**Hand-over: two-channel bench pump, after a visit to a laboratory supplier**

The customer equips laboratories that feed columns and perfusion cells. They want a bench-top peristaltic pump with two channels, and would take 2,000 a year. Our factory cost must stay under $350, with first-year tooling included.

- **Tubing:** their two-stop pump tube, 2 mm bore and 3.7 mm outside, with stops 195 mm apart. Later they want bores up to 3 mm with the same wall and stop spacing.
- **Flow:** at least 15 mL/min of water per channel at top speed with the 2 mm tube, adjustable down to zero, in either direction.
- **Back pressure:** up to 5 bar from a packed column. Nothing may siphon through when the pump stands still.
- **Changing a line:** one channel is opened and reloaded while the other stays shut. This is done by hand, without tools, and no push may exceed 30 N. The bench on both sides is free while a line is changed.
- **Spills:** tubes do split. The liquid must run off to a waste bottle and stay away from the drive and the mains.
- **Space:** ready to run, 175 mm wide, 200 mm deep and 280 mm high at most, not counting tubes, hose and mains plug.
- **Mass:** 5 kg at most, because one person moves it between benches.
- **Supply:** 115 V, 60 Hz, through the laboratory's own cords, so an IEC 60320 C14 inlet. No more than 0.5 A. Electrical safety to IEC 61010-1.
- **Surroundings:** 0 to 40 °C, wiped down with water or 70% ethanol.

**Design reasoning**

### What the tube asks for

The tube sets most of the sizes. Its two walls together are 1.7 mm, so a gap of 1.4 mm between roller and track shuts the bore and squeezes the walls by 18%. I estimate 8 N a roller to shut the bore and 11 N to squeeze the walls, 19 N in all, still to be tested. At 5 bar the liquid beside the pinch pushes back with about 0.5 MPa x 3.1 x 6 mm = 9 N, so a roller needs some 28 N.

The track radius is 34.9 mm and the tube's middle runs at 33.35 mm. One turn sweeps π x 1² x 2π x 33.35 = 658 mm³, or 32 mL/min at 48 rpm. If the pinches take a third of that, about 21 mL/min is left.

### Where the head sits

A head on the front panel would fit: rotor, bearings and motor stack to about 136 mm, against 200 mm of depth. But a split tube would then drip past the switches, and the front channel would hide the rear one. I put the rotor upright on top of the case. Liquid falls into a well round it, and both channels open to the sides.

### Ten rollers, so that three always pinch

The track spans 108 degrees. Six rollers, 60 degrees apart, would at times leave one roller alone against the column. Ten, 36 degrees apart, keep at least three on each tube, also at rest, which should stop siphoning.

The rollers are 14 mm stainless steel on a 53 mm pin circle, with 2.4 mm between neighbours. Each is 20 mm long and serves both tubes. They turn on brass pins in flanged acetal bushes, between two aluminium discs 68 mm across.

### Two shoes that open separately

One shoe across both tubes would be cheaper, but opening it would release the line that must stay shut. So each channel has its own 10 mm thick shoe, lever and catch, stacked on three 8 mm posts. Both levels use the same shapes in two colours. That takes three moulds for six pieces, which serves the cost aim.

A fixed gap would pass every variation in tube wall straight into the squeeze. Instead a spring plunger in the lever presses the shoe. Its spring of 0.85 mm wire gives about 12 N/mm and is compressed by 2 mm at the start: 24 N, then 42 N at the middle setting and 60 N with the M6 x 0.5 screw 3 mm in. The plunger acts 70 mm from the shoe's post, and the arms of four rollers add up to 146 mm. Fully in, each roller gets about 60 x 70 / 146 = 29 N, just above the 28 N that 5 bar asks for; a spring that ends at 55 N would leave it at 26 N. When only three bear, their arms add up to as little as 99 mm, and each gets up to 60 x 70 / 99 = 42 N.

The catch drops behind the lever's tail as a prop. At 60 N it carries 60 x 22 / 14.6 = 90 N, under 2 MPa in the some 55 mm² of its leg, and the lever's post carries 60 + 90 = 150 N the other way. A stainless tie plate joins the tops of these two posts, so they can't spread. Even without it, both levels together would put 150 x (5.2 + 15.3) / 50.3 = 61 MPa into the lever's post, which stainless 303 carries, as it yields at some 240 MPa.

### Holding the tube by its stops

The path from stop to stop is about 201 mm under the closed shoe, so a 195 mm tube lies stretched by 3%. The stops bear on two holders, one for each direction of running. The holders' slots taper from 6.6 to 3 mm, so tubes of 3.7 and 4.7 mm both find a seat. A flattened 3 mm tube is about 6.4 mm wide and stays within its 10 mm level.

### Keeping the spill out of the drive

The base is an acetal moulding with a well round the rotor. The well's floor falls 1 degree to a drain pipe of 6 mm bore at the rear. A tower in the middle surrounds the bearing housing, which stands 0.5 mm above it, with an O-ring outside and a lip seal on the spindle. The lower disc's only opening outside its bore and pin holes is the drive slot, and the hub covers that. Foam and two O-rings seal the three holes in the cover's top.

### Turning the rotor

Six pinches of 42 N at 33.5 mm radius give 1.1 N m if drag reaches 13% of the load. I design for that. A motor straight on the spindle would need about twice the torque of a 0.55 N m NEMA 23 stepper, and would turn the rotor by 1.8 degrees a step. A 17-tooth brass pinion on a 68-tooth acetal wheel asks only 0.28 N m of the motor, plus losses, and makes a full step 0.45 degrees at the rotor.

Both shoes push the rotor sideways with up to about 220 N, 22.7 mm above the middle of the upper 608 bearing. In the 8 mm journal that is 220 x 22.7 / 50.3 = 99 MPa. It reverses with every turn, and the sharp shoulder above the bearing raises it, so the spindle's strength isn't shown yet. Its fatigue must be worked out with that notch; if it falls short, the shoulder needs a radius or the journal more thickness.

### A folded case

A moulded case would need a large tool. At an assumed $60,000 that is $30 a pump in the first year. Laser-cut, folded sheet needs no such tool, so the cost aim decides for it. Floor and rear panel are one piece of 1.5 mm steel, and the front panel is another. An aluminium deck joins their tops and carries drive and head.

The cover is 2 mm aluminium. In steel of that thickness it would weigh about 0.85 kg more and use up the margin to 5 kg. It reaches 22 mm beyond the front panel as a visor over controls and air outlets.

### How the rest is made

Base, holders, shoes, levers, catches, wheel and bushes are moulded in acetal, which water and ethanol don't harm. The larger ones are cored to even walls and drafted. Tracks, sockets and the pivots of shoes and levers are finished by cutting. Rollers, pins, posts, spindle and bearing housing are turned. The discs are laser cut and reamed.

The main bought parts are the motor, 50 VA transformer, bearings, seals, C14 inlet, fuse holder, switches, potentiometer, tubes and screws. Mains and signal leads run separately, the front panel has its own earth lead, and toothed washers bond the cover.

### Order of assembly

1. Fit inlet, fuse, transformer and board to the chassis, then the finished front panel and the feet.
2. Build spindle and bearings into the housing. Screw it to the deck, pin the wheel, hang the motor and set the mesh.
3. Fit the deck, then the cover.
4. Press the drain pipe into the base, add the holders, press in posts and stop pin, and screw the base down over its foam ring.
5. Add the rotor and its centre screw, then the tubes.
6. Stack catch, shoe and lever, with its pressure screw, for each level. Close with tie plate and post screws, and push on the drain hose.

### Check against the brief

- **Separate channels:** met for opening; a shoe swings out only once its lever is fully open. Reloading the lower tube under a shut upper shoe is to be tested, as its ends must be passed forward beside the rotor.
- **Flow:** to be tested; about 21 mL/min expected against 15.
- **Speed and direction:** to be tested. A knob and a toggle set them, but the controller's firmware is still to be written.
- **5 bar:** to be tested. With the screw fully in, a roller gets 60 x 70 / 146 = 29 N when four bear, only 1 N above the estimated 28 N. Before release the force a roller needs at 5 bar must be measured. If it is more than 29 N, the plunger spring must be stronger still, and the push on the lever be worked out again.
- **No siphoning:** to be tested; three rollers pinch at every angle, but the force that shuts the bore is an estimate.
- **Tubing:** the 2 mm tube fits. Bores up to 3 mm fit the holders; their pumping is to be tested. Tubes with shorter stop spacing won't reach.
- **30 N by hand:** missed in two cases. Locking the lever takes an estimated 19 N, or 28 N with the screw fully in; both pushes are still to be measured. They count on a hand 60 mm from the lever's post: at 47 mm, where the thumb bevel begins, the second would be 28 x 60 / 47 = 36 N. The lever must become longer, with its bevel further out. Pushing the shoe right home by finger takes about 19 x 146 / 78 = 36 N. The user can stop at about 18 N, with the bore shut, and let the lever do the rest. Its plunger already reaches a shoe left ajar, so the operating instructions, still to be written, must tell the user to stop there. The miss stays open until a trial shows that the lever always brings the shoe home; otherwise the shoe needs a longer heel.
- **Spills:** to be tested with a cut tube.
- **Size:** met, at 154 x 179 x 250 mm against 175 x 200 x 280 mm; 182 mm deep with a pressure screw backed off to free its tube.
- **Mass:** about 4.2 kg estimated; to be weighed.
- **Supply:** C14 inlet fitted. 45 W / 115 V = 0.39 A at a power factor of 1; to be measured. Below 45 / (115 x 0.5) = 0.78, which a rectifier can miss, it passes 0.5 A, and the board must then draw less.
- **IEC 61010-1:** to be tested. The turning rollers are open to fingers, and the model has no guard or interlock yet; a risk assessment must settle which is needed.
- **0 to 40 °C and wiping:** to be tested, the paint above all.
- **$350:** not costed. The folded case and shared moulds serve it, but parts, labour and tooling must be priced before release.

design.py (build123d, millimetres) builds the pieces and their assembly, and ends with product, the parts list, where each made piece names the folder of its shop programs. Part 1 of 3:

FILE: design.py
"""Two-channel peristaltic pump: a ten-roller head on a folded case with a geared stepper drive."""
from math import acos, atan2, cos, degrees, hypot, pi, radians, sin, sqrt, tan

from build123d import *


UP = (Align.CENTER, Align.CENTER, Align.MIN)
DOWN = (Align.CENTER, Align.CENTER, Align.MAX)
SIDES = (-1, 1)
CLEAR = {3: 3.4, 4: 4.5, 5: 5.5}  # clearance holes, by thread
CLINCH = {3: 4.2, 4: 5.4}  # holes for self-clinching nuts, by thread
DRAFT, BASE_DRAFT = 0.5, 1


def polar(r, angle, about=(0, 0)):
    return about[0] + r * cos(radians(angle)), about[1] + r * sin(radians(angle))


def corners(dx, dy, about=(0, 0)):
    return [(about[0] + i * dx, about[1] + j * dy) for j in SIDES for i in SIDES]


# Case. The rotor's axis is x = y = 0; the rear panel faces -y.
WIDTH, TOP, SKIRT, COVER_T = 150, 196, 12, 2
COVER_REAR, VISOR, COVER_FRONT, HEEL = -78, 92, 72, 19
SHEET, FLOOR, REAR, FRONT = 1.5, 10, -72, 70
INSIDE = WIDTH / 2 - COVER_T
PANEL_W = 2 * INSIDE - 1
FLANGE, FOOT_FLANGE, SIDE_FLANGE, SIDE_HALF, RELIEF = 17, 18, 16, 46, 2
COVER_SCREW_Z, COVER_SCREW_HOLE, COVER_WASHER = 18, 3.6, (6, 3.2, 0.4)  # the toothed washer bites through the paint
FOOT_D, FOOT_WEB, FEET = 18, 4, corners(60, 60, (0, -1))
PANEL_SCREWS = [(x * 25, FEET[-1][1]) for x in SIDES]
PLATE_T, PLATE_W, PLATE_Z = 0.5, 142, (13, 180)
INLET, INLET_CUT, INLET_PITCH, INLET_T, INLET_RIM = (-37, 31), (27.5, 20), 40, 3, (30, 21, 2.5)  # IEC 60320 C14
FUSE, FUSE_D = (50, 28), 10
FUSE_FLAT = 4.2  # from the axis; keys the holder in the panel
POWER, DIRECTION, SPEED = (-42, 90), (42, 90), (0, 135)
ROCKER_CUT, TOGGLE_D, THROW, POT_D, POT_SWEEP, POT_SHAFT = (13, 19.3), 6, 24, 7, 300, 6
TOGGLE_KEY, POT_KEY, KEY_HOLE = 6, 7.5, 2.2  # a lug so far above each bush keeps the unit from turning
DIAL_D, DIAL_T, TICKS, TICK_R, TICK_DEEP, TICK_W = 46, 1, 11, (16, 21), 0.3, 0.2
KNOB_D, KNOB_L, KNOB_BORE, KNOB_SCREW, KNOB_GAP = 26, 16, 12, 5, 7
TRANSFORMER, TRANSFORMER_PITCH = (-40, 7), 78
EARTH_STUDS = [(-8, -62), (-5, -8), (-12, 60)]  # for the inlet's earth, and both ends of the front panel's bond
REAR_TIE, FRONT_TIES = (10, 50), [(-42, 125), (20, 65), (60, 65)]
VENTS, VENT = [(x, -42) for x in range(-16, 33, 8)], (24, 3)
OUTLETS = [(s * x, 168) for s in SIDES for x in range(28, 61, 8)]  # warm air leaves under the visor
BOARD, BOARD_AT, BOARD_HOLES, BOARD_T, STANDOFF = (64, 72), (33, 13), (27, 31), 1.6, 8

# Drive
DECK_T, DECK_W, DECK_HOLE = 3, 140, 18
DECK = TOP - COVER_T
DECK_SCREWS = corners(58, 60, (0, -1))
MODULE, PINION_Z, WHEEL_Z, BACKLASH = 1, 17, 68, 0.1
MOTOR_X = MODULE * (PINION_Z + WHEEL_Z) / 2 + 0.2  # 0.2 wide for the warm wheel's growth
MOTOR_W, MOTOR_L, MOTOR_PITCH, MOTOR_PILOT, MOTOR_SHAFT, MOTOR_FLAT = 56.4, 51, 47.14, 38.1, 6.35, 5.85  # NEMA 23
BRACKET_T, BRACKET_H, BRACKET_W, BRACKET_LEG, BRACKET_END = 2, 26, 58, 38, 53
BRACKET_SCREWS, BRACKET_FLOAT = corners(18, 47, (MOTOR_X, 0)), 4.2  # wide holes take up the folds and let the mesh be set
MOTOR_FACE = DECK - DECK_T - BRACKET_H
PINION_HUB, PINION_FACE, PINION_HUB_D, PINION_AT = 7, 10, 14, MOTOR_FACE + 3.5
WHEEL_FACE, WHEEL_AT, WHEEL_HUB = 8, PINION_AT + PINION_HUB + 1, (-12, 16)
WHEEL_PIN = WHEEL_HUB[0] + 4
BEARING_D, BEARING_OD, BEARING_W, BEARING_GAP, BEARING_FLOAT = 8, 22, 7, 6, 0.1  # 608-2RS
BEARING_STACK, SPACER_BORE = 2 * BEARING_W + BEARING_GAP, BEARING_D + 0.1
HOUSING_D, HOUSING_FLANGE, HOUSING_LIP, HOUSING_MOUTH = 28, (46, 6), 3.5, 16
HOUSING_H, SHAFT_SEAL_W = BEARING_STACK + HOUSING_LIP, 3
CORD, GROOVE, HOUSING_RING, HOUSING_GROOVE, BOSS_RING = 1.5, (2, 1.2), 25, 19, 5  # O-rings: cord, groove's width and depth, the housing ring's bore and its groove's height, the boss rings' bore
HOUSING_SCREWS = [polar(18.5, a) for a in (60, 180, 300)]
SEAT_D, COLLAR_D, COLLAR_LEAD, CLIP_D, CLIP_T, CROSS_PIN, CROSS_PIN_L = 10, 12, 0.4, 6, 0.7, 3, 14

# Head
BASE_H, BASE_WALL, BASE_EDGE = 27, 3, 0.8
BASE_HALF = [(48, -66.5), (60, -30), (60, 20), (48, 56.5)]
BASE_TOP = TOP + BASE_H
WELL_R, WELL_FALL, TOWER_H, BOSS_L = 35.5, 1, 21, 17  # the floor falls 1 degree to the drain
SCOOP, SCOOP_R = (-66, 6, BASE_H + 4), 13  # room for a finger on the lower catch alone
HEAD_SCREWS, HEAD_SINK = [(x * 42.5, 0) for x in SIDES], 10.5
SEAL_T, GASKET = 1.2, (68, 52, 10)
DRAIN_Y, DRAIN_Z = BASE_HALF[0][1] + 0.15, 13
PIPE_D, PIPE_BORE, PIPE_IN, PIPE_OUT, PIPE_HOLE, BARB = 8.5, 6, 31.5, 14, 8.4, (8.9, 4)
WELL_FLOOR = DRAIN_Z - PIPE_BORE / 2
HOSE_D, HOSE_BORE, HOSE_STRAIGHT, HOSE_END = 10, 8, 20, (-6, -76, -5)
ROLLERS, PIN_CIRCLE, ROTOR_TURN = 10, 26.5, 8
DISC_D, TOP_DISC_T, LOWER_DISC_T, ROTOR_GAP, HUB_D = 68, 3, 4, 22, 20
ROTOR_AT = BASE_TOP - 0.5  # upper face of the lower disc
ROLLER_D, ROLLER_BORE, PIN_D, PIN_END, PIN_LEAD = 14, 6, 4, 3, 0.6
BUSH_L, BUSH_FLANGE = 5, (9, 0.8)
ROLLER_PLAY = 0.4
ROLLER_L = ROTOR_GAP - 2 * BUSH_FLANGE[1] - ROLLER_PLAY
TUBE_D, TUBE_BORE = 3.7, 2  # pump tubing with its two stops 195 apart
TRACK_R, TRACK_ARC = PIN_CIRCLE + ROLLER_D / 2 + 1.4, (225, 333)  # 1.4 is 0.82 of two tube walls
TUBE_R = TRACK_R - 0.7  # where the tube leaves the rotor
PINCHED_R = PIN_CIRCLE + ROLLER_D / 2 + TUBE_D / 2 - TUBE_BORE  # under the shoe: the rollers shut the bore, and the track squeezes the walls
THICK, PLAY, WALL = 10, 0.15, 2.5
LEVELS = [BASE_TOP + PLAY + i * (THICK + PLAY) for i in range(2)]
POST_D, POST_H, POST_SEAT, POST_TAP = 8, 2 * THICK + 3 * PLAY, BOSS_L - BASE_WALL, 10
POST_THREADS, POST_KNURL, SOCKET_D = [(5, 0.8), (4, 0.7)], 11, POST_D - 0.1  # the knurled foot is pressed in
PIVOT_D, PIVOT_CORE = POST_D + 0.1, (POST_D / 2 - 0.2, POST_D / 2 - 0.1)  # reamed; radii as moulded
SHOE_POST, LEVER_POST, CATCH_POST = (50.5, -15.5), (-41.5, -60.5), (-54, -27.5)
POSTS = [SHOE_POST, LEVER_POST, CATCH_POST]
TIE_L = hypot(LEVER_POST[0] - CATCH_POST[0], LEVER_POST[1] - CATCH_POST[1])
TIE_WAY = degrees(atan2(LEVER_POST[1] - CATCH_POST[1], LEVER_POST[0] - CATCH_POST[0]))
TIE_W, TIE_T = 12, 0.8
SHOE_BACK, SHOE_END, SHOE_FRONT, SHOE_HEEL, SHOE_NOSE, SHOE_OPEN = -48, 62, -2, -24, (-35, -16.5), 192
RIBS, RIB_PITCH, RIB_DEEP = 10, 1.2, 0.4
HALF_W, HUB_R, FACET, EDGE = 9, 8, (21, 6.5), 0.5  # levers and catches; the upper level rides over their broken edges
LEVER_L, TAIL_L, STEP, SEAM, LEVER_OPEN, LEVER_OVER = 68, 17, (-13, 7), 11.5, 168, 2.7
PROP_SLOPE = 0.08  # step and prop meet square to the line to the catch's post, so the load can't lever the catch out
CATCH_FRONT, CATCH_REST, CATCH_PRESSED = 37, 25, -12
CATCH_TAIL = CATCH_POST[1] - LEVER_POST[1] - STEP[1] - 0.08
STOP_R, STOP_D, STOP_L, STOP_SEAT, STOP_HOLE = 8, 4, 35, 15, 3.95
STOP_PIN = polar(STOP_R, TIE_WAY, CATCH_POST)
WIRE, COIL_R, COIL_PITCH, COILS, LEGS, COIL_ROOM, COIL_PRELOAD = 1.1, 4.8, 1.2, 2, (6, 13), 4.5, 6
SCREW_AT, SCREW_D, SCREW_PITCH, SCREW_THREAD, SCREW_TRAVEL, SCREW_SET = 22, 6, 0.5, 16, 3, 1.5
SCREW_BACK = 13.5  # off its thread; 3.5 back, it leaves the tube unpinched
KNURL_D, SCREW_L, SCREW_BORE, SCREW_NOSE, SCREW_NECK = 6.5, 32, 4.3, 3, 5.35
PLUNGER_D, PLUNGER_HEAD, PLUNGER_OUT = 2.5, 5, SHOE_BACK - LEVER_POST[1] - HALF_W
PLUG_D, PLUG_PITCH, PLUG_NECK, PLUG_L, PLUG_HEAD, PLUG_SLOT = 5, 0.5, 4.3, 5.5, (6, 2), (1, 1)
SPRING_D, SPRING_WIRE, SPRING_FREE, SPRING_COILS = 4, 0.85, 20.5, 12  # 24 N with the screw backed off, 60 N with it fully in
SPRING_L = SCREW_L - SCREW_NOSE - PLUNGER_HEAD - PLUG_L
HOLDER_H, HOLDER_FACE, HOLDER_FRONT, TUBE_X = 21, 47, 51, 23
HOLDER_SCREWS = [(43.5, 40.5), (34.5, 43.5)]
SLOT_END, SLOT_LOW, SLOT_TAPER = TUBE_X + 4.2, 3, 9.5  # 6.6 high at the mouth, for tubes to 4 bore


def folded(t, *points):
    """Section of a sheet t thick whose middle runs through points; its bends have an inner radius of t."""
    with BuildSketch() as section:
        with BuildLine():
            FilletPolyline(*points, radius=1.5 * t)
        trace(line_width=t)
    return section.sketch


def pierce(plane, holes, depth):
    """Cuts (diameter, places) holes from a plane, depth to either side."""
    with BuildSketch(plane) as cut:
        for d, places in holes:
            with Locations(*places):
                Circle(d / 2)
    extrude(cut.sketch, depth, both=True, mode=Mode.SUBTRACT)


def turned(*profile):
    """Revolves a profile of (radius, z) about Z."""
    with BuildSketch(Plane.XZ) as half:
        Polygon(*profile, align=None)
    revolve(half.sketch, Axis.Z)


def ends(part):
    """The edges of a part's lowest and highest face."""
    levels = part.edges().filter_by(GeomType.CIRCLE).group_by(Axis.Z)
    return levels[0] + levels[-1]


def gear(teeth):
    """Outline of a 20 degree involute gear with a tooth on +X."""
    pitch = MODULE * teeth / 2
    base, root, tip = pitch * cos(radians(20)), pitch - 1.25 * MODULE, pitch + MODULE
    start = max(base, root)

    def half(r):
        roll = [tan(a) - a for a in (acos(base / pitch), acos(base / r))]
        return degrees((pi * MODULE / 2 - BACKLASH) / 2 / pitch + roll[0] - roll[1])

    with BuildSketch() as outline:
        with BuildLine():
            for a in (360 * i / teeth for i in range(teeth)):
                for s in SIDES:
                    ThreePointArc(*[polar(r, a + s * half(r)) for r in (start, pitch, tip)])
                    if start > root:
                        Line(polar(root, a + s * half(start)), polar(start, a + s * half(start)))
                CenterArc((0, 0), tip, a - half(tip), 2 * half(tip))
                CenterArc((0, 0), root, a + half(start), 360 / teeth - 2 * half(start))
        make_face()
    return outline.sketch


# ---- Case


def cover_side():
    """Corners (y, z) of the cover's side, below its bend; z = 0 is the underside of the top."""
    low = SKIRT - DECK
    return [(COVER_REAR, -COVER_T), (COVER_REAR, low + HEEL), (REAR, low), (COVER_FRONT, low), (VISOR, -COVER_T)]


COVER_HOLES = [(HOUSING_FLANGE[0] + 2, [(0, 0)]), (CLEAR[4], HEAD_SCREWS)]


def make_cover():
    x, low = INSIDE + COVER_T / 2, SKIRT - DECK
    with BuildPart() as cover:
        with BuildSketch(Plane.XZ):
            add(folded(COVER_T, (-x, low), (-x, COVER_T / 2), (x, COVER_T / 2), (x, low)))
        extrude(amount=VISOR, both=True)
        with BuildSketch(Plane.YZ):
            Polygon(*cover_side(), (VISOR, 2 * COVER_T), (COVER_REAR, 2 * COVER_T), align=None)
        extrude(amount=WIDTH, both=True, mode=Mode.INTERSECT)
        pierce(Plane.XY, COVER_HOLES, 2 * COVER_T)
        pierce(Plane.YZ, [(COVER_SCREW_HOLE, [(0, COVER_SCREW_Z - DECK)])], WIDTH)
    return cover.part


PANEL_H = DECK - DECK_T - FLOOR
FLOOR_END = FRONT - 2
BOARD_SCREWS = corners(*BOARD_HOLES, BOARD_AT)
TRANSFORMER_SCREWS = [(TRANSFORMER[0], TRANSFORMER[1] + s * TRANSFORMER_PITCH / 2) for s in SIDES]
INLET_SCREWS = [(INLET[0] + s * INLET_PITCH / 2, INLET[1]) for s in SIDES]
FLOOR_HOLES = [(CLINCH[4], FEET[:2] + TRANSFORMER_SCREWS), (CLEAR[4], FEET[2:] + PANEL_SCREWS), (CLINCH[3], BOARD_SCREWS), (4, EARTH_STUDS[:2])]
FOOT_FLANGE_HOLES = [(CLINCH[4], FEET[2:] + PANEL_SCREWS), (4, EARTH_STUDS[2:])]
UPRIGHT = Plane.XZ.shift_origin((0, 0, -FLOOR))  # on a panel, heights count from the bench


def rear_cuts():
    """Openings for the inlet and its nuts, and the fuse holder's D-hole."""
    with BuildSketch() as cuts:
        with Locations(FUSE):
            Circle(FUSE_D / 2 + 0.1)
        split(bisect_by=Plane.YZ.offset(FUSE[0] + FUSE_FLAT + 0.1), keep=Keep.BOTTOM)
        with Locations(INLET):
            RectangleRounded(*INLET_CUT, 2)
        with Locations(*INLET_SCREWS):
            Circle(CLINCH[3] / 2)
    return cuts.sketch


def front_cuts():
    """Openings for the rocker, for toggle and potentiometer with their lugs, and for the warm air"""
    with BuildSketch() as cuts:
        with Locations(POWER):
            Rectangle(*ROCKER_CUT)
        for (x, z), d, key in ((DIRECTION, TOGGLE_D, TOGGLE_KEY), (SPEED, POT_D, POT_KEY)):
            with Locations((x, z)):
                Circle(d / 2 + 0.15)
            with Locations((x, z + key)):
                Circle(KEY_HOLE / 2)
        with Locations(*OUTLETS):
            SlotOverall(*VENT, rotation=90)
    return cuts.sketch


def make_chassis():
    """Floor and rear panel; z = 0 is the floor's underside."""
    h, x = SHEET / 2, INSIDE - SHEET / 2
    with BuildPart() as chassis:
        with BuildSketch(Plane.YZ):
            add(folded(SHEET, (FLOOR_END, h), (REAR + h, h), (REAR + h, PANEL_H - h), (REAR + FLANGE, PANEL_H - h)))
        extrude(amount=PANEL_W / 2, both=True)
        with GridLocations(2 * INSIDE, 0, 2, 1):
            Box(6 * SHEET, 2 * (SIDE_HALF + RELIEF), 4 * SHEET, mode=Mode.SUBTRACT)
        with BuildSketch(Plane.XZ):  # side flanges for the cover screws
            add(folded(SHEET, (-x, SIDE_FLANGE), (-x, h), (x, h), (x, SIDE_FLANGE)))
        extrude(amount=SIDE_HALF, both=True)
        with BuildSketch():  # vents
            with Locations(*VENTS):
                SlotOverall(*VENT, rotation=90)
        extrude(amount=SHEET, mode=Mode.SUBTRACT)
        with BuildSketch(UPRIGHT.offset(-REAR)):
            add(rear_cuts())
        extrude(amount=SHEET, both=True, mode=Mode.SUBTRACT)
        pierce(Plane.XY, FLOOR_HOLES, SHEET)
        pierce(Plane.XY.offset(PANEL_H), [(CLINCH[3], DECK_SCREWS[:2])], SHEET)
        pierce(Plane.YZ, [(CLINCH[3], [(0, COVER_SCREW_Z - FLOOR)])], WIDTH)
    return chassis.part


def make_front_panel():
    """Stands on the floor and carries the controls"""
    h = SHEET / 2
    with BuildPart() as panel:
        with BuildSketch(Plane.YZ):
            add(folded(SHEET, (FRONT - FOOT_FLANGE, SHEET + h), (FRONT - h, SHEET + h), (FRONT - h, PANEL_H - h), (FRONT - FLANGE, PANEL_H - h)))
        extrude(amount=PANEL_W / 2, both=True)
        pierce(Plane.XY, FOOT_FLANGE_HOLES, 2 * SHEET)
        with BuildSketch(UPRIGHT.offset(-FRONT)):
            add(front_cuts())
        extrude(amount=SHEET, both=True, mode=Mode.SUBTRACT)
        pierce(Plane.XY.offset(PANEL_H), [(CLINCH[3], DECK_SCREWS[2:])], SHEET)
    return panel.part


def make_rear_plate():
    """Thin facing of the rear panel."""
    with BuildPart() as plate:
        with BuildSketch():
            with Locations((0, sum(PLATE_Z) / 2)):
                RectangleRounded(PLATE_W, PLATE_Z[1] - PLATE_Z[0], 1)
            add(rear_cuts(), mode=Mode.SUBTRACT)
        extrude(amount=PLATE_T)
    return plate.part


TICK_ANGLES = [90 - POT_SWEEP / 2 + i * POT_SWEEP / (TICKS - 1) for i in range(TICKS)]


def make_dial():
    with BuildPart() as dial:
        Cylinder(DIAL_D / 2, DIAL_T, align=UP)
        pierce(Plane.XY, [(POT_D + 0.3, [(0, 0)]), (KEY_HOLE, [(0, POT_KEY)])], DIAL_T)
        with Locations(*[Location((*polar(sum(TICK_R) / 2, a), DIAL_T), a) for a in TICK_ANGLES]):
            Box(TICK_R[1] - TICK_R[0], TICK_W, TICK_DEEP, align=DOWN, mode=Mode.SUBTRACT)
    return dial.part


KNOB_MARK = (0, KNOB_D / 2 - 4)


def make_knob():
    with BuildPart() as knob:
        Cylinder(KNOB_D / 2, KNOB_L, align=UP)
        chamfer(ends(knob), 1)
        Cylinder(POT_SHAFT / 2, KNOB_BORE, align=UP, mode=Mode.SUBTRACT)
        with Locations((*KNOB_MARK, KNOB_L)):  # index dot
            Hole(1, 1)
        with Locations(Plane.XZ.offset(KNOB_D / 2) * Pos(0, KNOB_SCREW)):  # M3 set screw
            Hole(1.5, KNOB_D / 2)
    return knob.part


# ---- Drive

DECK_HOLES = [(DECK_HOLE, [(0, 0)]), (CLINCH[4], HEAD_SCREWS), (CLEAR[3], HOUSING_SCREWS)]
DECK_SINKS, SINK_D = DECK_SCREWS + BRACKET_SCREWS, 6.8


def make_deck():
    """Joins the panels' tops, and carries the drive and the head; z = 0 is its upper face."""
    with BuildPart() as deck:
        with BuildSketch():
            with Locations((0, (FRONT + REAR) / 2)):
                RectangleRounded(DECK_W, FRONT - REAR - 2, 3)
        extrude(amount=-DECK_T)
        pierce(Plane.XY, DECK_HOLES, DECK_T)
        with Locations(*DECK_SINKS):
            CounterSinkHole(CLEAR[3] / 2, SINK_D / 2, counter_sink_angle=90)
    return deck.part


MOTOR_SCREWS = corners(MOTOR_PITCH / 2, MOTOR_PITCH / 2)
BRACKET_HOLES = [(MOTOR_PILOT + 0.2, [(0, 0)]), (CLEAR[4], MOTOR_SCREWS)]


def make_motor_bracket():
    y, low, high = BRACKET_LEG, BRACKET_T / 2, BRACKET_H - BRACKET_T / 2
    with BuildPart() as bracket:
        with BuildSketch(Plane.YZ):
            add(folded(BRACKET_T, (-BRACKET_END, high), (-y, high), (-y, low), (y, low), (y, high), (BRACKET_END, high)))
        extrude(amount=BRACKET_W / 2, both=True)
        pierce(Plane.XY, BRACKET_HOLES, BRACKET_T)
        pierce(Plane.XY.offset(BRACKET_H), [(BRACKET_FLOAT, [(x - MOTOR_X, y) for x, y in BRACKET_SCREWS])], BRACKET_T)
    return bracket.part


def make_pinion():
    with BuildPart() as pinion:
        Cylinder(PINION_HUB_D / 2, PINION_HUB, align=UP)
        with BuildSketch(Plane.XY.offset(PINION_HUB)):
            add(gear(PINION_Z))
        extrude(amount=PINION_FACE)
        Hole(MOTOR_SHAFT / 2)
        with Locations(Plane.YZ.offset(PINION_HUB_D / 2) * Pos(0, PINION_HUB / 2)):  # M3 set screw
            Hole(1.5, PINION_HUB_D / 2)
    return pinion.part


def make_wheel(machined=True):
    """The bore and the cross pin's hole are reamed."""
    low, high = WHEEL_HUB
    with BuildPart() as wheel:
        extrude(gear(WHEEL_Z), WHEEL_FACE)
        with BuildSketch(Plane.XY, Plane.XY.offset(WHEEL_FACE).reverse()):  # cored to a web in the middle
            Circle(MODULE * WHEEL_Z / 2 - 4)
        extrude(amount=WALL, taper=2, mode=Mode.SUBTRACT)
        turned((0, low), (6.8, low), (7, WHEEL_FACE / 2), (6.8, high - 2), (6, high - 2), (5.9, high), (0, high))
        with Locations((0, 0, low)):
            Cone(BEARING_D / 2 - 0.4, BEARING_D / 2 - 0.1, high - low, align=UP, mode=Mode.SUBTRACT)
        if machined:
            Hole(BEARING_D / 2)
            pierce(Plane.YZ, [(CROSS_PIN, [(0, WHEEL_PIN)])], CROSS_PIN_L)
    return wheel.part


def make_bearing_housing():
    """The outer rings are a push fit between its lip and the deck. The lip takes the shaft seal, and stands above the base's tower"""
    (flange, thick), (wide, deep) = HOUSING_FLANGE, GROOVE
    with BuildPart() as housing:
        Cylinder(flange / 2, thick, align=UP)
        Cylinder(HOUSING_D / 2 - 0.02, HOUSING_H, align=UP)
        Cylinder(BEARING_OD / 2, BEARING_STACK + BEARING_FLOAT, align=UP, mode=Mode.SUBTRACT)
        chamfer(ends(housing), 0.5)
        Hole(HOUSING_MOUTH / 2)
        with Locations((0, 0, HOUSING_GROOVE - wide / 2)):
            add(make_ring(HOUSING_D, HOUSING_D - 2 * deep, wide), mode=Mode.SUBTRACT)
        with Locations(*HOUSING_SCREWS):  # M3
            Hole(1.5)
    return housing.part


def make_ring(outer, inner, high):
    with BuildPart() as ring:
        Cylinder(outer / 2, high, align=UP)
        Hole(inner / 2)
    return ring.part


def make_bearing_spacer():
    return make_ring(BEARING_OD - 0.2, DECK_HOLE, BEARING_GAP)


def make_inner_spacer():
    """As long as the outer one, so that neither pressing nor the clip loads the balls"""
    return make_ring(COLLAR_D, SPACER_BORE, BEARING_GAP)


SPINDLE_LOW = WHEEL_AT + WHEEL_HUB[0] - 1 - DECK
SPINDLE_SEAT = ROTOR_AT - LOWER_DISC_T - DECK
SPINDLE_TOP = ROTOR_AT + ROTOR_GAP + TOP_DISC_T - 0.5 - DECK
CROSS_PINS = [WHEEL_AT + WHEEL_PIN - DECK, SPINDLE_SEAT + LOWER_DISC_T / 2]
SPINDLE_TAP = 13


JOURNAL_D, TAIL_D = BEARING_D + 0.005, BEARING_D - 0.04  # k5, and a sliding fit


def make_spindle():
    """z = 0 is the underside of the lower bearing. The journal is ground; bearings and wheel slide over the thinner tail."""
    tail, journal, collar, seat = TAIL_D / 2, JOURNAL_D / 2, COLLAR_D / 2, SEAT_D / 2 - 0.01
    with BuildPart() as spindle:
        turned((0, SPINDLE_LOW), (tail, SPINDLE_LOW), (tail, -CLIP_T - 0.05), (CLIP_D / 2, -CLIP_T - 0.05), (CLIP_D / 2, 0), (journal, 0),
               (journal, BEARING_STACK), (collar - COLLAR_LEAD, BEARING_STACK), (collar, BEARING_STACK + COLLAR_LEAD), (collar, SPINDLE_SEAT),
               (seat, SPINDLE_SEAT), (seat, SPINDLE_TOP), (0, SPINDLE_TOP))
        chamfer(ends(spindle), 0.5)
        with Locations((0, 0, SPINDLE_TOP)):  # M6 for the centre screw
            Hole(3, SPINDLE_TAP)
            Hole(2.5, SPINDLE_TAP + 3)
        pierce(Plane.YZ, [(CROSS_PIN, [(0, z) for z in CROSS_PINS])], COLLAR_D)
    return spindle.part


# ---- Rotor

PINS = [polar(PIN_CIRCLE, 360 * i / ROLLERS) for i in range(ROLLERS)]
DRIVE_SLOT = (CROSS_PIN_L + 2.5, CROSS_PIN + 0.3)  # wholly under the hub, so that the disc sheds spills into the well


def make_disc(thick):
    with BuildPart() as disc:
        Cylinder(DISC_D / 2, thick, align=UP)
        Hole(SEAT_D / 2)
        with Locations(*[(*p, thick) for p in PINS]):
            CounterSinkHole(PIN_END / 2, PIN_END / 2 + 0.3, counter_sink_angle=90)
    return disc.part


def make_top_disc():
    return make_disc(TOP_DISC_T)


def make_lower_disc():
    """Fitted with its countersinks down, so that the pins' shoulders bear on a full ring."""
    with BuildPart() as disc:
        add(make_disc(LOWER_DISC_T))
        with BuildSketch():  # takes the spindle's cross pin
            SlotOverall(*DRIVE_SLOT)
        extrude(amount=LOWER_DISC_T, mode=Mode.SUBTRACT)
    return disc.part


def make_hub():
    with BuildPart() as hub:
        Cylinder(HUB_D / 2, ROTOR_GAP, align=UP)
        chamfer(ends(hub), 0.5)
        Hole(SEAT_D / 2)
    return hub.part


def make_roller():
    with BuildPart() as roller:
        Cylinder(ROLLER_D / 2, ROLLER_L, align=UP)
        chamfer(ends(roller), 0.4)
        Hole(ROLLER_BORE / 2)
    return roller.part


def make_bush():
    """Sleeve and thrust washer in one, captive by its flange; pressing closes the bore by 0.08. z = 0 is the roller's end"""
    (flange, thick), bore, outer = BUSH_FLANGE, PIN_D / 2 + 0.13, ROLLER_BORE / 2 + 0.04
    with BuildPart() as bush:
        turned((bore, -thick), (flange / 2, -thick), (flange / 2, 0), (outer, 0), (outer, BUSH_L - 0.5), (outer - 0.15, BUSH_L), (bore, BUSH_L))
    return bush.part


def make_roller_pin():
    """Both ends are pressed into the discs, which the centre screw clamps on its shoulders."""
    r, end, low, high = PIN_D / 2, PIN_END / 2 + 0.015, 0.3 - LOWER_DISC_T, ROTOR_GAP + TOP_DISC_T - 0.3
    with BuildPart() as pin:
        turned((0, low), (end - 0.2, low), (end, low + PIN_LEAD), (end, 0), (r, 0), (r, ROTOR_GAP), (end, ROTOR_GAP),
               (end, high - PIN_LEAD), (end - 0.2, high), (0, high))
    return pin.part


# ---- Head


def tower_mouth():
    """Leads the housing's O-ring into the tower from below"""
    floor = WELL_FLOOR - BASE_WALL
    with BuildPart() as mouth:
        turned((0, 0), (HOUSING_D / 2 + 0.8, 0), (HOUSING_D / 2 + 0.6, floor), (HOUSING_D / 2 - 0.6, floor + 2.5), (0, floor + 2.5))
    return mouth.part


def make_base(machined=True):
    """A shell with a spill well round the rotor; its seat, sockets and drain hole are machined."""
    under, floor = BASE_H - BASE_WALL, WELL_FLOOR - BASE_WALL
    with BuildPart() as base:
        with BuildSketch() as plan:
            Polygon(*BASE_HALF, *[(-x, y) for x, y in reversed(BASE_HALF)], align=None)
            fillet(plan.vertices(), 1.5)
        extrude(amount=BASE_H, taper=BASE_DRAFT)
        outside = fillet(base.edges().group_by(Axis.Z)[-1], BASE_EDGE)
        with BuildSketch():
            Polygon(*BASE_HALF, *[(-x, y) for x, y in reversed(BASE_HALF)], align=None)
            offset(amount=-BASE_WALL, kind=Kind.INTERSECTION)
        extrude(amount=under, taper=BASE_DRAFT, mode=Mode.SUBTRACT)
        for places, r, length in (([(0, 0)], WELL_R + WALL, under - floor), (HEAD_SCREWS, 6, under), (HEAD_SCREWS, 7.2, HEAD_SINK),
                                  (POSTS, 6.7, POST_SEAT), ([STOP_PIN], 4.4, POST_SEAT)):
            with Locations(*[(*p, under) for p in places]):  # well and bosses
                Cone(r - length * tan(radians(BASE_DRAFT)), r, length, align=DOWN)
        with BuildSketch(Plane.XY.offset(BASE_H - BOSS_L)):  # ties the shoe's boss to the wall
            with Locations((SHOE_POST[0] + 5.5, SHOE_POST[1])):
                Rectangle(4, 8)
        extrude(amount=BOSS_L - 1, taper=-BASE_DRAFT)
        with Locations(SCOOP):
            Sphere(SCOOP_R + BASE_WALL)
            Sphere(SCOOP_R, mode=Mode.SUBTRACT)
        add(outside, mode=Mode.INTERSECT)
        with Locations((0, 0, BASE_H)):
            well = Cone(WELL_R - 0.3, WELL_R, BASE_H - floor, align=DOWN, mode=Mode.PRIVATE)
        add(split(well, Plane(at((0, -WELL_R), WELL_FLOOR) * Rot(WELL_FALL, 0, 0)), mode=Mode.PRIVATE), mode=Mode.SUBTRACT)
        with BuildSketch(Plane.XY.offset(WELL_FLOOR)):  # tower that keeps spills from the bearings
            Circle(HOUSING_D / 2 + WALL)
        extrude(amount=TOWER_H - WELL_FLOOR, taper=BASE_DRAFT)
        with Locations(*[(*p, BASE_H) for p in HEAD_SCREWS]):
            Cone(4.6, 4.8, HEAD_SINK, align=DOWN, mode=Mode.SUBTRACT)
            Cone(2.3, 2.6, BASE_H, align=DOWN, mode=Mode.SUBTRACT)
        with BuildSketch(Plane.XY.offset(BASE_H - HEAD_SINK)):  # the screws' pockets drain into the well
            with GridLocations(2 * (WELL_R + 1), 0, 2, 1):
                Rectangle(5, 3)
        extrude(amount=HEAD_SINK, taper=-BASE_DRAFT, mode=Mode.SUBTRACT)
        with Locations(*HEAD_SCREWS):  # an O-ring in each foot seals the cover's screw hole
            Cylinder(BOSS_RING / 2 + GROOVE[0] - 0.3, GROOVE[1], align=UP, mode=Mode.SUBTRACT)
        with Locations(*[(s * x, y) for x, y in HOLDER_SCREWS for s in SIDES]):
            Hole(1.6)
        with Locations((0, 0, BASE_H)):
            Cone(HOUSING_D / 2 - 0.7, HOUSING_D / 2 - 0.2, BASE_H, align=DOWN, mode=Mode.SUBTRACT)
        add(tower_mouth(), mode=Mode.SUBTRACT)
        with Locations(*[(*p, BASE_H) for p in POSTS]):
            Cone(POST_D / 2 - 0.3, POST_D / 2 - 0.1, POST_SEAT - 0.2, align=DOWN, mode=Mode.SUBTRACT)
            Cone(2.2, 2.4, BOSS_L, align=DOWN, mode=Mode.SUBTRACT)
        with Locations(*POSTS):  # room for the screws' heads beside the wall
            Cone(3.9, 3.7, BASE_H - BOSS_L, align=UP, mode=Mode.SUBTRACT)
        with Locations((*STOP_PIN, BASE_H)):
            Cone(STOP_D / 2 - 0.3, STOP_D / 2 - 0.15, STOP_SEAT + 0.7, align=DOWN, mode=Mode.SUBTRACT)
        if machined:
            Hole(HOUSING_D / 2)
            with Locations(*[(*p, BASE_H) for p in POSTS]):
                Hole(SOCKET_D / 2, POST_SEAT)
            with Locations((*STOP_PIN, BASE_H)):
                Hole(STOP_HOLE / 2, STOP_SEAT)
            with Locations(Plane.XZ.offset(-BASE_HALF[0][1]) * Pos(0, DRAIN_Z)):
                Hole(PIPE_HOLE / 2, PIPE_IN + 1.3)
    return base.part


def make_gasket():
    """Closed-cell foam under the well, squeezed to 7; spills that creep under the base stay out of the case"""
    return make_ring(*GASKET)


def make_drain_pipe():
    """Plain where it seals in the well's wall, knurled in the outer wall, barbed for the hose; z = 0 is the shoulder that it is pressed to"""
    r, bore, crest, long = PIPE_D / 2, PIPE_BORE / 2, BARB[0] / 2, BARB[1]
    with BuildPart() as pipe:
        turned((bore, -PIPE_IN), (r - 0.4, -PIPE_IN), (r, 1 - PIPE_IN), (r, 0), (crest, 0), (crest, PIPE_OUT - 2 * long), (r - 0.2, PIPE_OUT - 2 * long),
               (r - 0.2, PIPE_OUT - long), (crest, PIPE_OUT - long), (r - 0.4, PIPE_OUT), (bore, PIPE_OUT))
    return pipe.part


def make_post():
    """Its knurled foot can't turn in the base, and an M4 screw holds it down; M5 for the top screw."""
    with BuildPart() as post:
        with Locations((0, 0, -POST_SEAT)):
            Cylinder(POST_D / 2, POST_SEAT + POST_H, align=UP)
        chamfer(ends(post), 0.3)
        for end, (d, pitch) in zip((Pos(0, 0, POST_H), hung((0, 0), -POST_SEAT)), POST_THREADS):
            with Locations(end):
                Hole(d / 2, POST_TAP)
                Hole((d - pitch) / 2, POST_TAP + 2)
    return post.part


def make_tie_plate():
    with BuildPart() as plate:
        with BuildSketch():
            SlotCenterPoint((TIE_L / 2, 0), (0, 0), TIE_W)
        extrude(amount=TIE_T)
        pierce(Plane.XY, [(5.2, [(0, 0), (TIE_L, 0)])], TIE_T)
    return plate.part


def shoe_plan(track_r):
    """The track, with a straight lead at each end, in a plate with a slanted nose."""
    first, last = (polar(track_r, a) for a in TRACK_ARC)
    lead_in = polar(12, TRACK_ARC[0] - 90, first)
    lead_out = polar((SHOE_FRONT - last[1]) / cos(radians(TRACK_ARC[1])), TRACK_ARC[1] + 90, last)
    with BuildSketch() as plan:
        with BuildLine():
            CenterArc((0, 0), track_r, TRACK_ARC[1], TRACK_ARC[0] - TRACK_ARC[1])
            Polyline(first, lead_in, SHOE_NOSE, (SHOE_HEEL, SHOE_BACK), (SHOE_END, SHOE_BACK), (SHOE_END, SHOE_FRONT), lead_out, last)
        make_face()
        inner, outer = plan.vertices().group_by(Axis.Y)[-1].sort_by(Axis.X)
        fillet(inner, 7)
        fillet(plan.vertices().sort_by_distance(outer)[0], 1)
    return plan.sketch


def make_shoe(machined=True):
    """Drawn about the rotor's axis. Track and pivot are machined."""
    back, end, front = SHOE_BACK + 3, SHOE_END - 3, SHOE_FRONT - 3
    with BuildPart() as shoe:
        with BuildSketch():
            add(shoe_plan(TRACK_R - 0.3))
            with Locations(*[(SHOE_END - (i + 1) * RIB_PITCH, SHOE_BACK) for i in range(RIBS)]):  # thumb grip
                Polygon((-RIB_DEEP, 0), (RIB_DEEP, 0), (0, RIB_DEEP), align=None, mode=Mode.SUBTRACT)
        extrude(amount=THICK, taper=DRAFT)
        with BuildSketch():  # cored underside
            Polygon((-22, back), (end, back), (end, front), (41, front), (32, -20), (-27, -24), (-29, -25.5), align=None)
            Circle(TRACK_R + 3, mode=Mode.SUBTRACT)
            with Locations(SHOE_POST):
                Circle(6.5, mode=Mode.SUBTRACT)
                Rectangle(40, 2, mode=Mode.SUBTRACT)
            with Locations(*[(x, 0) for x in (-12, 10, 31, SHOE_POST[0])]):
                Rectangle(2, 100, mode=Mode.SUBTRACT)
        extrude(amount=THICK - WALL, taper=DRAFT, mode=Mode.SUBTRACT)
        with Locations(SHOE_POST):
            Cone(*PIVOT_CORE, THICK, align=UP, mode=Mode.SUBTRACT)
            if machined:
                Hole(PIVOT_D / 2)
        if machined:
            Hole(TRACK_R)
    return shoe.part


def bevel(corner, along, across):
    """Plane of the thumb bevel at a top corner of a lever or catch, facing up."""
    long, deep = FACET
    top = Vector(*corner, THICK)
    low, a, b = top - (0, 0, deep), top + Vector(along) * long, top + Vector(across) * deep
    normal = (a - low).cross(b - low)
    return Plane(low, z_dir=normal if normal.Z > 0 else -normal)


def core_out(pockets, under):
    """Hollows the underside to an even wall, also under the bevel."""
    room = extrude(pockets, THICK - WALL, taper=DRAFT, mode=Mode.PRIVATE)
    add(split(room, under.offset(-WALL), Keep.BOTTOM, mode=Mode.PRIVATE), mode=Mode.SUBTRACT)
    split(bisect_by=under, keep=Keep.BOTTOM)


SCREW_SINK = SCREW_THREAD - SCREW_TRAVEL - HALF_W  # from the lever's middle to the floor of the counterbore
SCREW_FACE = Plane.XZ.offset(HALF_W) * Pos(SCREW_AT, THICK / 2)


def screw_core():
    """The cored hole and counterbore of the pressure screw."""
    with BuildPart() as core:
        with Locations(SCREW_FACE):
            Cone(2.3, 2.5, 2 * HALF_W, align=DOWN)
            with Locations((0, 0, SCREW_SINK - HALF_W)):
                Cone(KNURL_D / 2 + 0.25, KNURL_D / 2 + 0.75, 30, align=UP)
    return core.part


def make_lever(machined=True):
    """The arm lies along +X, the shoe toward +Y; the catch drops into the step of the tail."""
    inner = HALF_W - WALL
    with BuildPart() as lever:
        with BuildSketch() as plan:
            Polygon((LEVER_L, HALF_W), (STEP[0], HALF_W), STEP, (-TAIL_L, STEP[1] + PROP_SLOPE * (TAIL_L + STEP[0])), (-TAIL_L, -1), (0, -1),
                    (0, -HUB_R), (SEAM, -HUB_R), (SEAM, -HALF_W), (LEVER_L, -HALF_W), align=None)
            Circle(HUB_R)
            fillet(plan.vertices().group_by(Axis.X)[-1], 1.5)
            fillet(plan.vertices().sort_by_distance((-TAIL_L, -1))[0], 1)  # the shoe's nose passes here
        extrude(amount=THICK, taper=DRAFT)
        chamfer(lever.edges().group_by(Axis.Z)[-1], EDGE)
        with BuildSketch(Plane.XZ):  # seam across the top, where the arm widens
            Polygon((SEAM - 0.6, THICK), (SEAM - 0.3, THICK - 0.2), (SEAM, THICK), align=None)
        extrude(amount=HALF_W, both=True, mode=Mode.SUBTRACT)
        with BuildSketch(mode=Mode.PRIVATE) as pockets:
            for x0, x1, y0, y1 in ((WALL - TAIL_L, -4, 1.5, 4), (STEP[0] + WALL, -3, 1.5, inner), (3.5, SCREW_AT - 5.5, 1 - inner, inner),
                                   (SCREW_AT + 5.5, 41, -inner, inner), (43, LEVER_L - WALL, -inner, inner)):
                with Locations(((x0 + x1) / 2, (y0 + y1) / 2)):
                    RectangleRounded(x1 - x0, y1 - y0, 1)
            Circle(inner - 0.3, mode=Mode.SUBTRACT)
        core_out(pockets.sketch, bevel((LEVER_L, -HALF_W), (-1, 0), (0, 1)))
        Cone(*PIVOT_CORE, THICK, align=UP, mode=Mode.SUBTRACT)
        add(screw_core(), mode=Mode.SUBTRACT)
        if machined:
            Hole(PIVOT_D / 2)
            with Locations(SCREW_FACE):  # M6 x 0.5
                Hole(SCREW_D / 2)
    return lever.part


def make_catch():
    """The thumb end lies toward +Y; the tail props the lever. The stop pin runs in the hub's notch."""
    inner, nose = HALF_W - WALL, LEVER_POST[0] + STEP[0] - CATCH_POST[0] - 0.1
    with BuildPart() as catch:
        with BuildSketch() as plan:
            Polygon((HALF_W, CATCH_FRONT), (-HALF_W, CATCH_FRONT), (-HALF_W, 2 - CATCH_TAIL), (nose - 3, 3 * PROP_SLOPE - CATCH_TAIL),
                    (nose, -CATCH_TAIL), (nose, 3), (HALF_W, 3), align=None)
            Circle(HUB_R)
            fillet(plan.vertices().group_by(Axis.Y)[-1], 1.5)
        extrude(amount=THICK, taper=DRAFT)
        chamfer(catch.edges().group_by(Axis.Z)[-1], EDGE)
        with BuildSketch():
            SlotArc(CenterArc((0, 0), STOP_R, TIE_WAY - CATCH_REST + 1, CATCH_REST - CATCH_PRESSED - 2, mode=Mode.PRIVATE), STOP_D + 0.3)
        extrude(amount=THICK, taper=-DRAFT, mode=Mode.SUBTRACT)
        with BuildSketch():  # room for the spring
            Circle(inner)
            Polygon((-inner, 0), (0, -STOP_R), (HALF_W, -STOP_R), (HALF_W, -4), (inner - 2, -2), (inner, 0), (inner, 10), (-inner, 10), align=None)
        extrude(amount=COIL_ROOM, mode=Mode.SUBTRACT)
        with BuildSketch(mode=Mode.PRIVATE) as pockets:
            for x1, y0, y1 in ((nose - WALL, 4 - CATCH_TAIL, -12), (-4.2, -14, -3.2), (inner, 4, 20), (inner, 22, CATCH_FRONT - WALL)):
                with Locations(((x1 - inner) / 2, (y0 + y1) / 2)):
                    RectangleRounded(x1 + inner, y1 - y0, 1)
            Circle(inner - 0.3, mode=Mode.SUBTRACT)
        core_out(pockets.sketch, bevel((-HALF_W, CATCH_FRONT), (0, -1), (1, 0)))
        Hole(POST_D / 2 + 0.1)
    return catch.part


COIL_START = TIE_WAY - degrees(acos((COIL_R + WIRE / 2 + STOP_D / 2) / STOP_R))  # the short leg bears on the stop pin
COIL_END = -175  # the long leg bears on the catch's outer wall


def coil_wrap(catch_angle):
    return 360 * COILS + COIL_START - COIL_END - catch_angle


def coil_path(catch_angle):
    """Middle of the wire, from the long leg's tip to the short leg's."""
    rise = COIL_PITCH * coil_wrap(catch_angle) / 360
    with BuildLine() as path:
        coil = Helix(COIL_PITCH, rise, COIL_R, (0, 0, WIRE / 2 + 0.4), mode=Mode.PRIVATE).rotate(Axis.Z, COIL_END + catch_angle)
        Line(coil @ 0 + polar(LEGS[1], COIL_END + catch_angle - 90), coil @ 0)
        add(coil)
        Line(coil @ 1, coil @ 1 + polar(LEGS[0], COIL_START + 90))
    return path.wire()


def make_catch_spring(catch_angle):
    """Torsion spring round the post, as it sits with the catch at that angle; its coils are drawn as a ring"""
    path = coil_path(catch_angle)
    low, high = (path @ 0).Z - WIRE / 2 - 0.02, (path @ 1).Z + WIRE / 2 + 0.02
    with BuildPart() as spring:
        with Locations((0, 0, low)):
            add(make_ring(2 * COIL_R + WIRE + 0.04, 2 * COIL_R - WIRE - 0.04, high - low))
        for tip, along, length in ((path @ 0, path % 0, LEGS[1]), (path @ 1, -(path % 1), LEGS[0])):
            with Locations(Plane(tip, z_dir=along)):
                Cylinder(WIRE / 2, length, align=UP)
    return spring.part


def make_pressure_screw():
    """M6 x 0.5 with a knurled grip; z = 0 is the end toward the shoe."""
    r, neck, grip = SCREW_D / 2, SCREW_NECK / 2, KNURL_D / 2
    with BuildPart() as screw:
        turned((0, 0), (neck, 0), (neck, 1), (r, 1.5), (r, SCREW_THREAD - 1.5), (neck, SCREW_THREAD - 1.5), (neck, SCREW_THREAD),
               (grip, SCREW_THREAD), (grip, SCREW_L - 0.3), (grip - 0.3, SCREW_L), (0, SCREW_L))
        Hole(PLUNGER_D / 2)
        with Locations((0, 0, SCREW_L)):
            Hole(SCREW_BORE / 2, SCREW_L - SCREW_NOSE)
            Hole(PLUG_D / 2, PLUG_L + 1.5)
            Hole((PLUG_D - PLUG_PITCH) / 2, PLUG_L + 3)
    return screw.part


def make_plunger():
    """z = 0 is the shoulder under the head."""
    stem, head, tip = PLUNGER_D / 2 - 0.04, SCREW_BORE / 2 - 0.05, -PLUNGER_OUT - SCREW_NOSE
    with BuildPart() as plunger:
        turned((0, tip), (stem, tip), (stem, 0), (head, 0), (head, PLUNGER_HEAD), (0, PLUNGER_HEAD))
        chamfer(ends(plunger)[0], 0.3)
    return plunger.part


def make_plug():
    """M5 x 0.5; shuts the spring in, and takes a screwdriver."""
    r, neck, (head, high) = PLUG_D / 2, PLUG_NECK / 2, PLUG_HEAD
    with BuildPart() as plug:
        turned((0, -PLUG_L), (neck, -PLUG_L), (r, 0.35 - PLUG_L), (r, -1), (neck, -1), (neck, 0), (head / 2, 0), (head / 2, high - 0.5), (head / 2 - 0.5, high), (0, high))
        with Locations((0, 0, high)):
            Box(head, *PLUG_SLOT, align=DOWN, mode=Mode.SUBTRACT)
    return plug.part


def make_plunger_spring(squeeze):
    return make_ring(SPRING_D, SPRING_D - 2 * SPRING_WIRE, SPRING_L - squeeze)


TUBE_HEIGHTS = [z + THICK / 2 - BASE_TOP for z in LEVELS]

def tube_slots():
    with BuildPart() as slots:
        with BuildSketch(Plane.YZ.offset(SLOT_END)):
            with Locations(*[(HOLDER_FACE - 4, z) for z in TUBE_HEIGHTS]):
                Rectangle(24, SLOT_LOW)
        extrude(amount=-SLOT_END, taper=-SLOT_TAPER)
        with BuildSketch(Plane.YZ.offset(SLOT_END)):  # cores the land between them
            with Locations((HOLDER_FACE - 10, sum(TUBE_HEIGHTS) / 2)):
                Rectangle(12, 1.8)
        extrude(amount=-SLOT_END, taper=-DRAFT)
    return slots.part


def make_holder(side):
    """The tubes lie in two tapered slots, and their stops in the recess behind the lip. Drawn about the rotor's axis."""
    face = HOLDER_FACE
    with BuildPart() as holder:
        with BuildSketch() as plan:
            Polygon((16.5, 43.5), (34.5, 33), (51.5, 33), (45.5, HOLDER_FRONT), (28, HOLDER_FRONT), (28, face), (18, face), (18, face + 2.5), (16.5, face + 2.5), align=None)
            fillet(plan.vertices().sort_by(Axis.X)[-3:], 2.5)
        extrude(amount=HOLDER_H, taper=DRAFT)
        with BuildSketch():  # cored underside
            Polygon((29.5, 38.5), (35, 35.5), (48, 35.5), (43.7, 48.5), (30.5, 48.5), (29.5, 45), align=None)
            with Locations(*HOLDER_SCREWS):
                Circle(3, mode=Mode.SUBTRACT)
            with Locations(*[(x + dx, y + dy) for (x, y), (dx, dy) in zip(HOLDER_SCREWS, ((3, 0), (0, 3)))]):  # ribs to the wall
                Rectangle(4.5, 4.5, mode=Mode.SUBTRACT)
        extrude(amount=HOLDER_H - WALL, taper=DRAFT, mode=Mode.SUBTRACT)
        with Locations(*HOLDER_SCREWS):
            Cone(1.2, 1, HOLDER_H - WALL, align=UP, mode=Mode.SUBTRACT)
        add(tube_slots(), mode=Mode.SUBTRACT)
        if side < 0:
            mirror(about=Plane.YZ, mode=Mode.REPLACE)
    return holder.part


def make_board():
    with BuildPart() as board:
        with BuildSketch():
            RectangleRounded(*BOARD, 2)
        extrude(amount=BOARD_T)
        with Locations(*corners(*BOARD_HOLES)):
            Hole(1.6)
    return board.part


# ---- Bought parts

TUBE_TAIL = [(21, 57, -2), (8, 92, -23), (5, 136, -66)]  # the ends hang down in front


def hose(path, outer, bore):
    with BuildPart() as part:
        with BuildSketch(Plane(path @ 0, z_dir=path % 0)):
            Circle(outer / 2)
            Circle(bore / 2, mode=Mode.SUBTRACT)
        sweep(path=path)
    return part.part


def tube_path():
    bend, y, half = 10, HOLDER_FACE - 1, TRACK_ARC[1] - 270
    leaves = degrees(atan2(y, TUBE_X + bend) - acos((TUBE_R + bend) / hypot(y, TUBE_X + bend)))
    with BuildLine() as path:
        track = CenterArc((0, 0), PINCHED_R, 270 - half, 2 * half)
        rise = Spline(track @ 1, polar(TUBE_R, leaves), tangents=(track % 1, polar(1, leaves + 90)))
        turn = CenterArc((TUBE_X + bend, y), bend, 180, leaves)
        tail = [rise, Line(rise @ 1, turn @ 1), turn, Line(turn @ 0, (TUBE_X, y + 3.5))]
        for place in TUBE_TAIL:
            tail.append(TangentArc(tail[-1] @ 1, place, tangent=tail[-1] % 1))
        mirror(tail, Plane.YZ)
    return path.wire()


def make_pump_tube():
    """Lies in the track by the squeeze of its walls; drawn round also where the rollers shut its bore"""
    return hose(tube_path(), TUBE_D, TUBE_BORE)


def make_tube_stop():
    with BuildPart() as stop:
        with BuildSketch(Plane.XZ):
            Circle(3.2)
        extrude(amount=-2.5)
        with Locations((0, 5, 2.2)):
            Box(3, 10, 1, align=UP)
        pierce(Plane.XZ, [(TUBE_D - 0.2, [(0, 0)])], 3)
    return stop.part


def drain_path():
    with BuildLine() as path:
        Line((0, 0, 0), (0, -HOSE_STRAIGHT, 0))
        TangentArc((0, -HOSE_STRAIGHT, 0), HOSE_END, tangent=(0, -1, 0))
    return path.wire()


def make_drain_hose():
    """Drawn at its free bore, also over the barb"""
    return hose(drain_path(), HOSE_D, HOSE_BORE)


def make_screw(d, length, head, high, drive):
    """A pan head with a "slot" or "cross", a "cap" head, or a "sunk" one."""
    with BuildPart() as screw:
        Cylinder(d / 2, length, align=DOWN)
        if drive == "sunk":
            Cone(d / 2, head / 2, high, align=DOWN)
        elif drive == "cap":
            Cylinder(head / 2, high, align=UP)
        else:
            with BuildSketch(Plane.XZ):
                with BuildLine():
                    Polyline((0, high), (0, 0), (head / 2, 0), (head / 2, 0.35 * high))
                    TangentArc((0, high), (head / 2, 0.35 * high), tangent=(1, 0))
                make_face()
            revolve(axis=Axis.Z)
        with BuildSketch(Plane.XY.offset(0 if drive == "sunk" else high)):
            if drive == "slot":
                Rectangle(d / 5, head)
            elif drive == "cross":
                Rectangle(d / 5, d)
                Rectangle(d, d / 5)
            else:
                RegularPolygon(0.35 * d, 6, major_radius=False)
        extrude(amount=-high / 2, mode=Mode.SUBTRACT)
    return screw.part


def make_nut(d, flats, high):
    with BuildPart() as nut:
        with BuildSketch():
            RegularPolygon(flats / 2, 6, major_radius=False)
        extrude(amount=high)
        Hole(d / 2)
    return nut.part


def make_clinch_nut(d, body, high):
    with BuildPart() as nut:
        Cylinder(body / 2, high, align=UP)
        Cylinder(CLINCH[d] / 2, 0.9, align=DOWN)
        Hole(d / 2)
    return nut.part


def make_rod(d, length, align=UP):
    with BuildPart() as rod:
        Cylinder(d / 2, length, align=align)
    return rod.part


def make_clip():
    with BuildPart() as clip:
        add(make_ring(12, CLIP_D, CLIP_T))
        with Locations((6, 0)):
            Box(12, 5.3, CLIP_T, align=UP, mode=Mode.SUBTRACT)
    return clip.part


def make_o_ring(bore):
    with BuildPart() as ring:
        Torus((bore + CORD) / 2, CORD / 2)
    return ring.part


def make_shaft_seal():
    """Its lip runs on the spindle's collar."""
    outer, lip = HOUSING_MOUTH / 2, COLLAR_D / 2 - 0.1
    with BuildPart() as seal:
        turned((lip + 0.6, 0), (outer, 0), (outer, SHAFT_SEAL_W), (lip, SHAFT_SEAL_W), (lip, SHAFT_SEAL_W - 0.5), (lip + 0.6, SHAFT_SEAL_W - 1.5))
    return seal.part


def make_foot():
    with BuildPart() as foot:
        Cone(FOOT_D / 2 - 1, FOOT_D / 2, FLOOR, align=UP)
        fillet(ends(foot)[0], 2)
        Cylinder(4.5, FLOOR - FOOT_WEB, align=UP, mode=Mode.SUBTRACT)
        Hole(2.1)
    return foot.part


def make_motor():
    with BuildPart() as motor:
        with BuildSketch():
            RectangleRounded(MOTOR_W, MOTOR_W, 4)
        extrude(amount=-MOTOR_L)
        with Locations(*[(1.1 * x, 1.1 * y, -5) for x, y in MOTOR_SCREWS]):
            Box(14, 14, MOTOR_L, align=DOWN, mode=Mode.SUBTRACT)
        Cylinder(MOTOR_PILOT / 2, 1.6, align=UP)
        with Locations(*MOTOR_SCREWS):
            Hole(2.5)
        with Locations((0, 0, 1.6)):
            Hole(MOTOR_SHAFT / 2 + 0.03, 21.6)
    return motor.part


def make_motor_shaft():
    with BuildPart() as shaft:
        with Locations((0, 0, -20)):
            Cylinder(MOTOR_SHAFT / 2, 40.6, align=UP)
        with Locations((MOTOR_FLAT, 0, 4.6)):
            Box(MOTOR_SHAFT, MOTOR_SHAFT, 16, align=UP, mode=Mode.SUBTRACT)
    return shaft.part


WINDING_TOP, WINDING_LEADS = 45, 23


def make_transformer():
    """EI 66 core in a strap with two feet."""
    with BuildPart() as transformer:
        Box(36, 68, 57, align=UP)
        Box(24, TRANSFORMER_PITCH + 10, 1, align=UP)
        with Locations((0, 0, WINDING_TOP)):
            Box(57, 44, 33, align=DOWN)
        with GridLocations(0, TRANSFORMER_PITCH, 1, 2):
            Hole(CLEAR[4] / 2)
    return transformer.part


INLET_PINS, INLET_DEEP = {"L": (-7, -2), "N": (7, -2), "E": (0, 2)}, 14  # seen from outside with earth up, line is on the left
TAB = (0.8, 4.8, 7)  # takes an insulated receptacle


def make_inlet():
    """IEC 60320 C14; z = 0 is the back of the flange."""
    mouth = INLET_T + INLET_RIM[2]
    with BuildPart() as inlet:
        with BuildSketch() as flange:
            Polygon((-29, 0), (-16, -11.5), (16, -11.5), (29, 0), (16, 11.5), (-16, 11.5), align=None)
            fillet(flange.vertices(), 6)
        extrude(amount=INLET_T)
        with BuildSketch():
            RectangleRounded(INLET_CUT[0] - 0.3, INLET_CUT[1] - 0.3, 2)
        extrude(amount=-INLET_DEEP)
        with BuildSketch():  # raised rim
            RectangleRounded(*INLET_RIM[:2], 2.5)
        extrude(amount=mouth)
        with BuildSketch(Plane.XY.offset(mouth)):
            Polygon((-12.2, -8.2), (12.2, -8.2), (12.2, 3.5), (7.5, 8.2), (-7.5, 8.2), (-12.2, 3.5), align=None)
        extrude(amount=-17, mode=Mode.SUBTRACT)
        for name, (x, y) in INLET_PINS.items():
            with Locations((x, y, mouth - 17)):
                Box(2, 4, 15 if name == "E" else 12, align=UP)
            with Locations((x, y, -INLET_DEEP)):
                Box(*TAB, align=DOWN)
        with Locations(*[(s * INLET_PITCH / 2, 0, INLET_T) for s in SIDES]):
            CounterSinkHole(CLEAR[3] / 2, SINK_D / 2, counter_sink_angle=90)
    return inlet.part


FUSE_DEEP, FUSE_LUGS = 26, 3
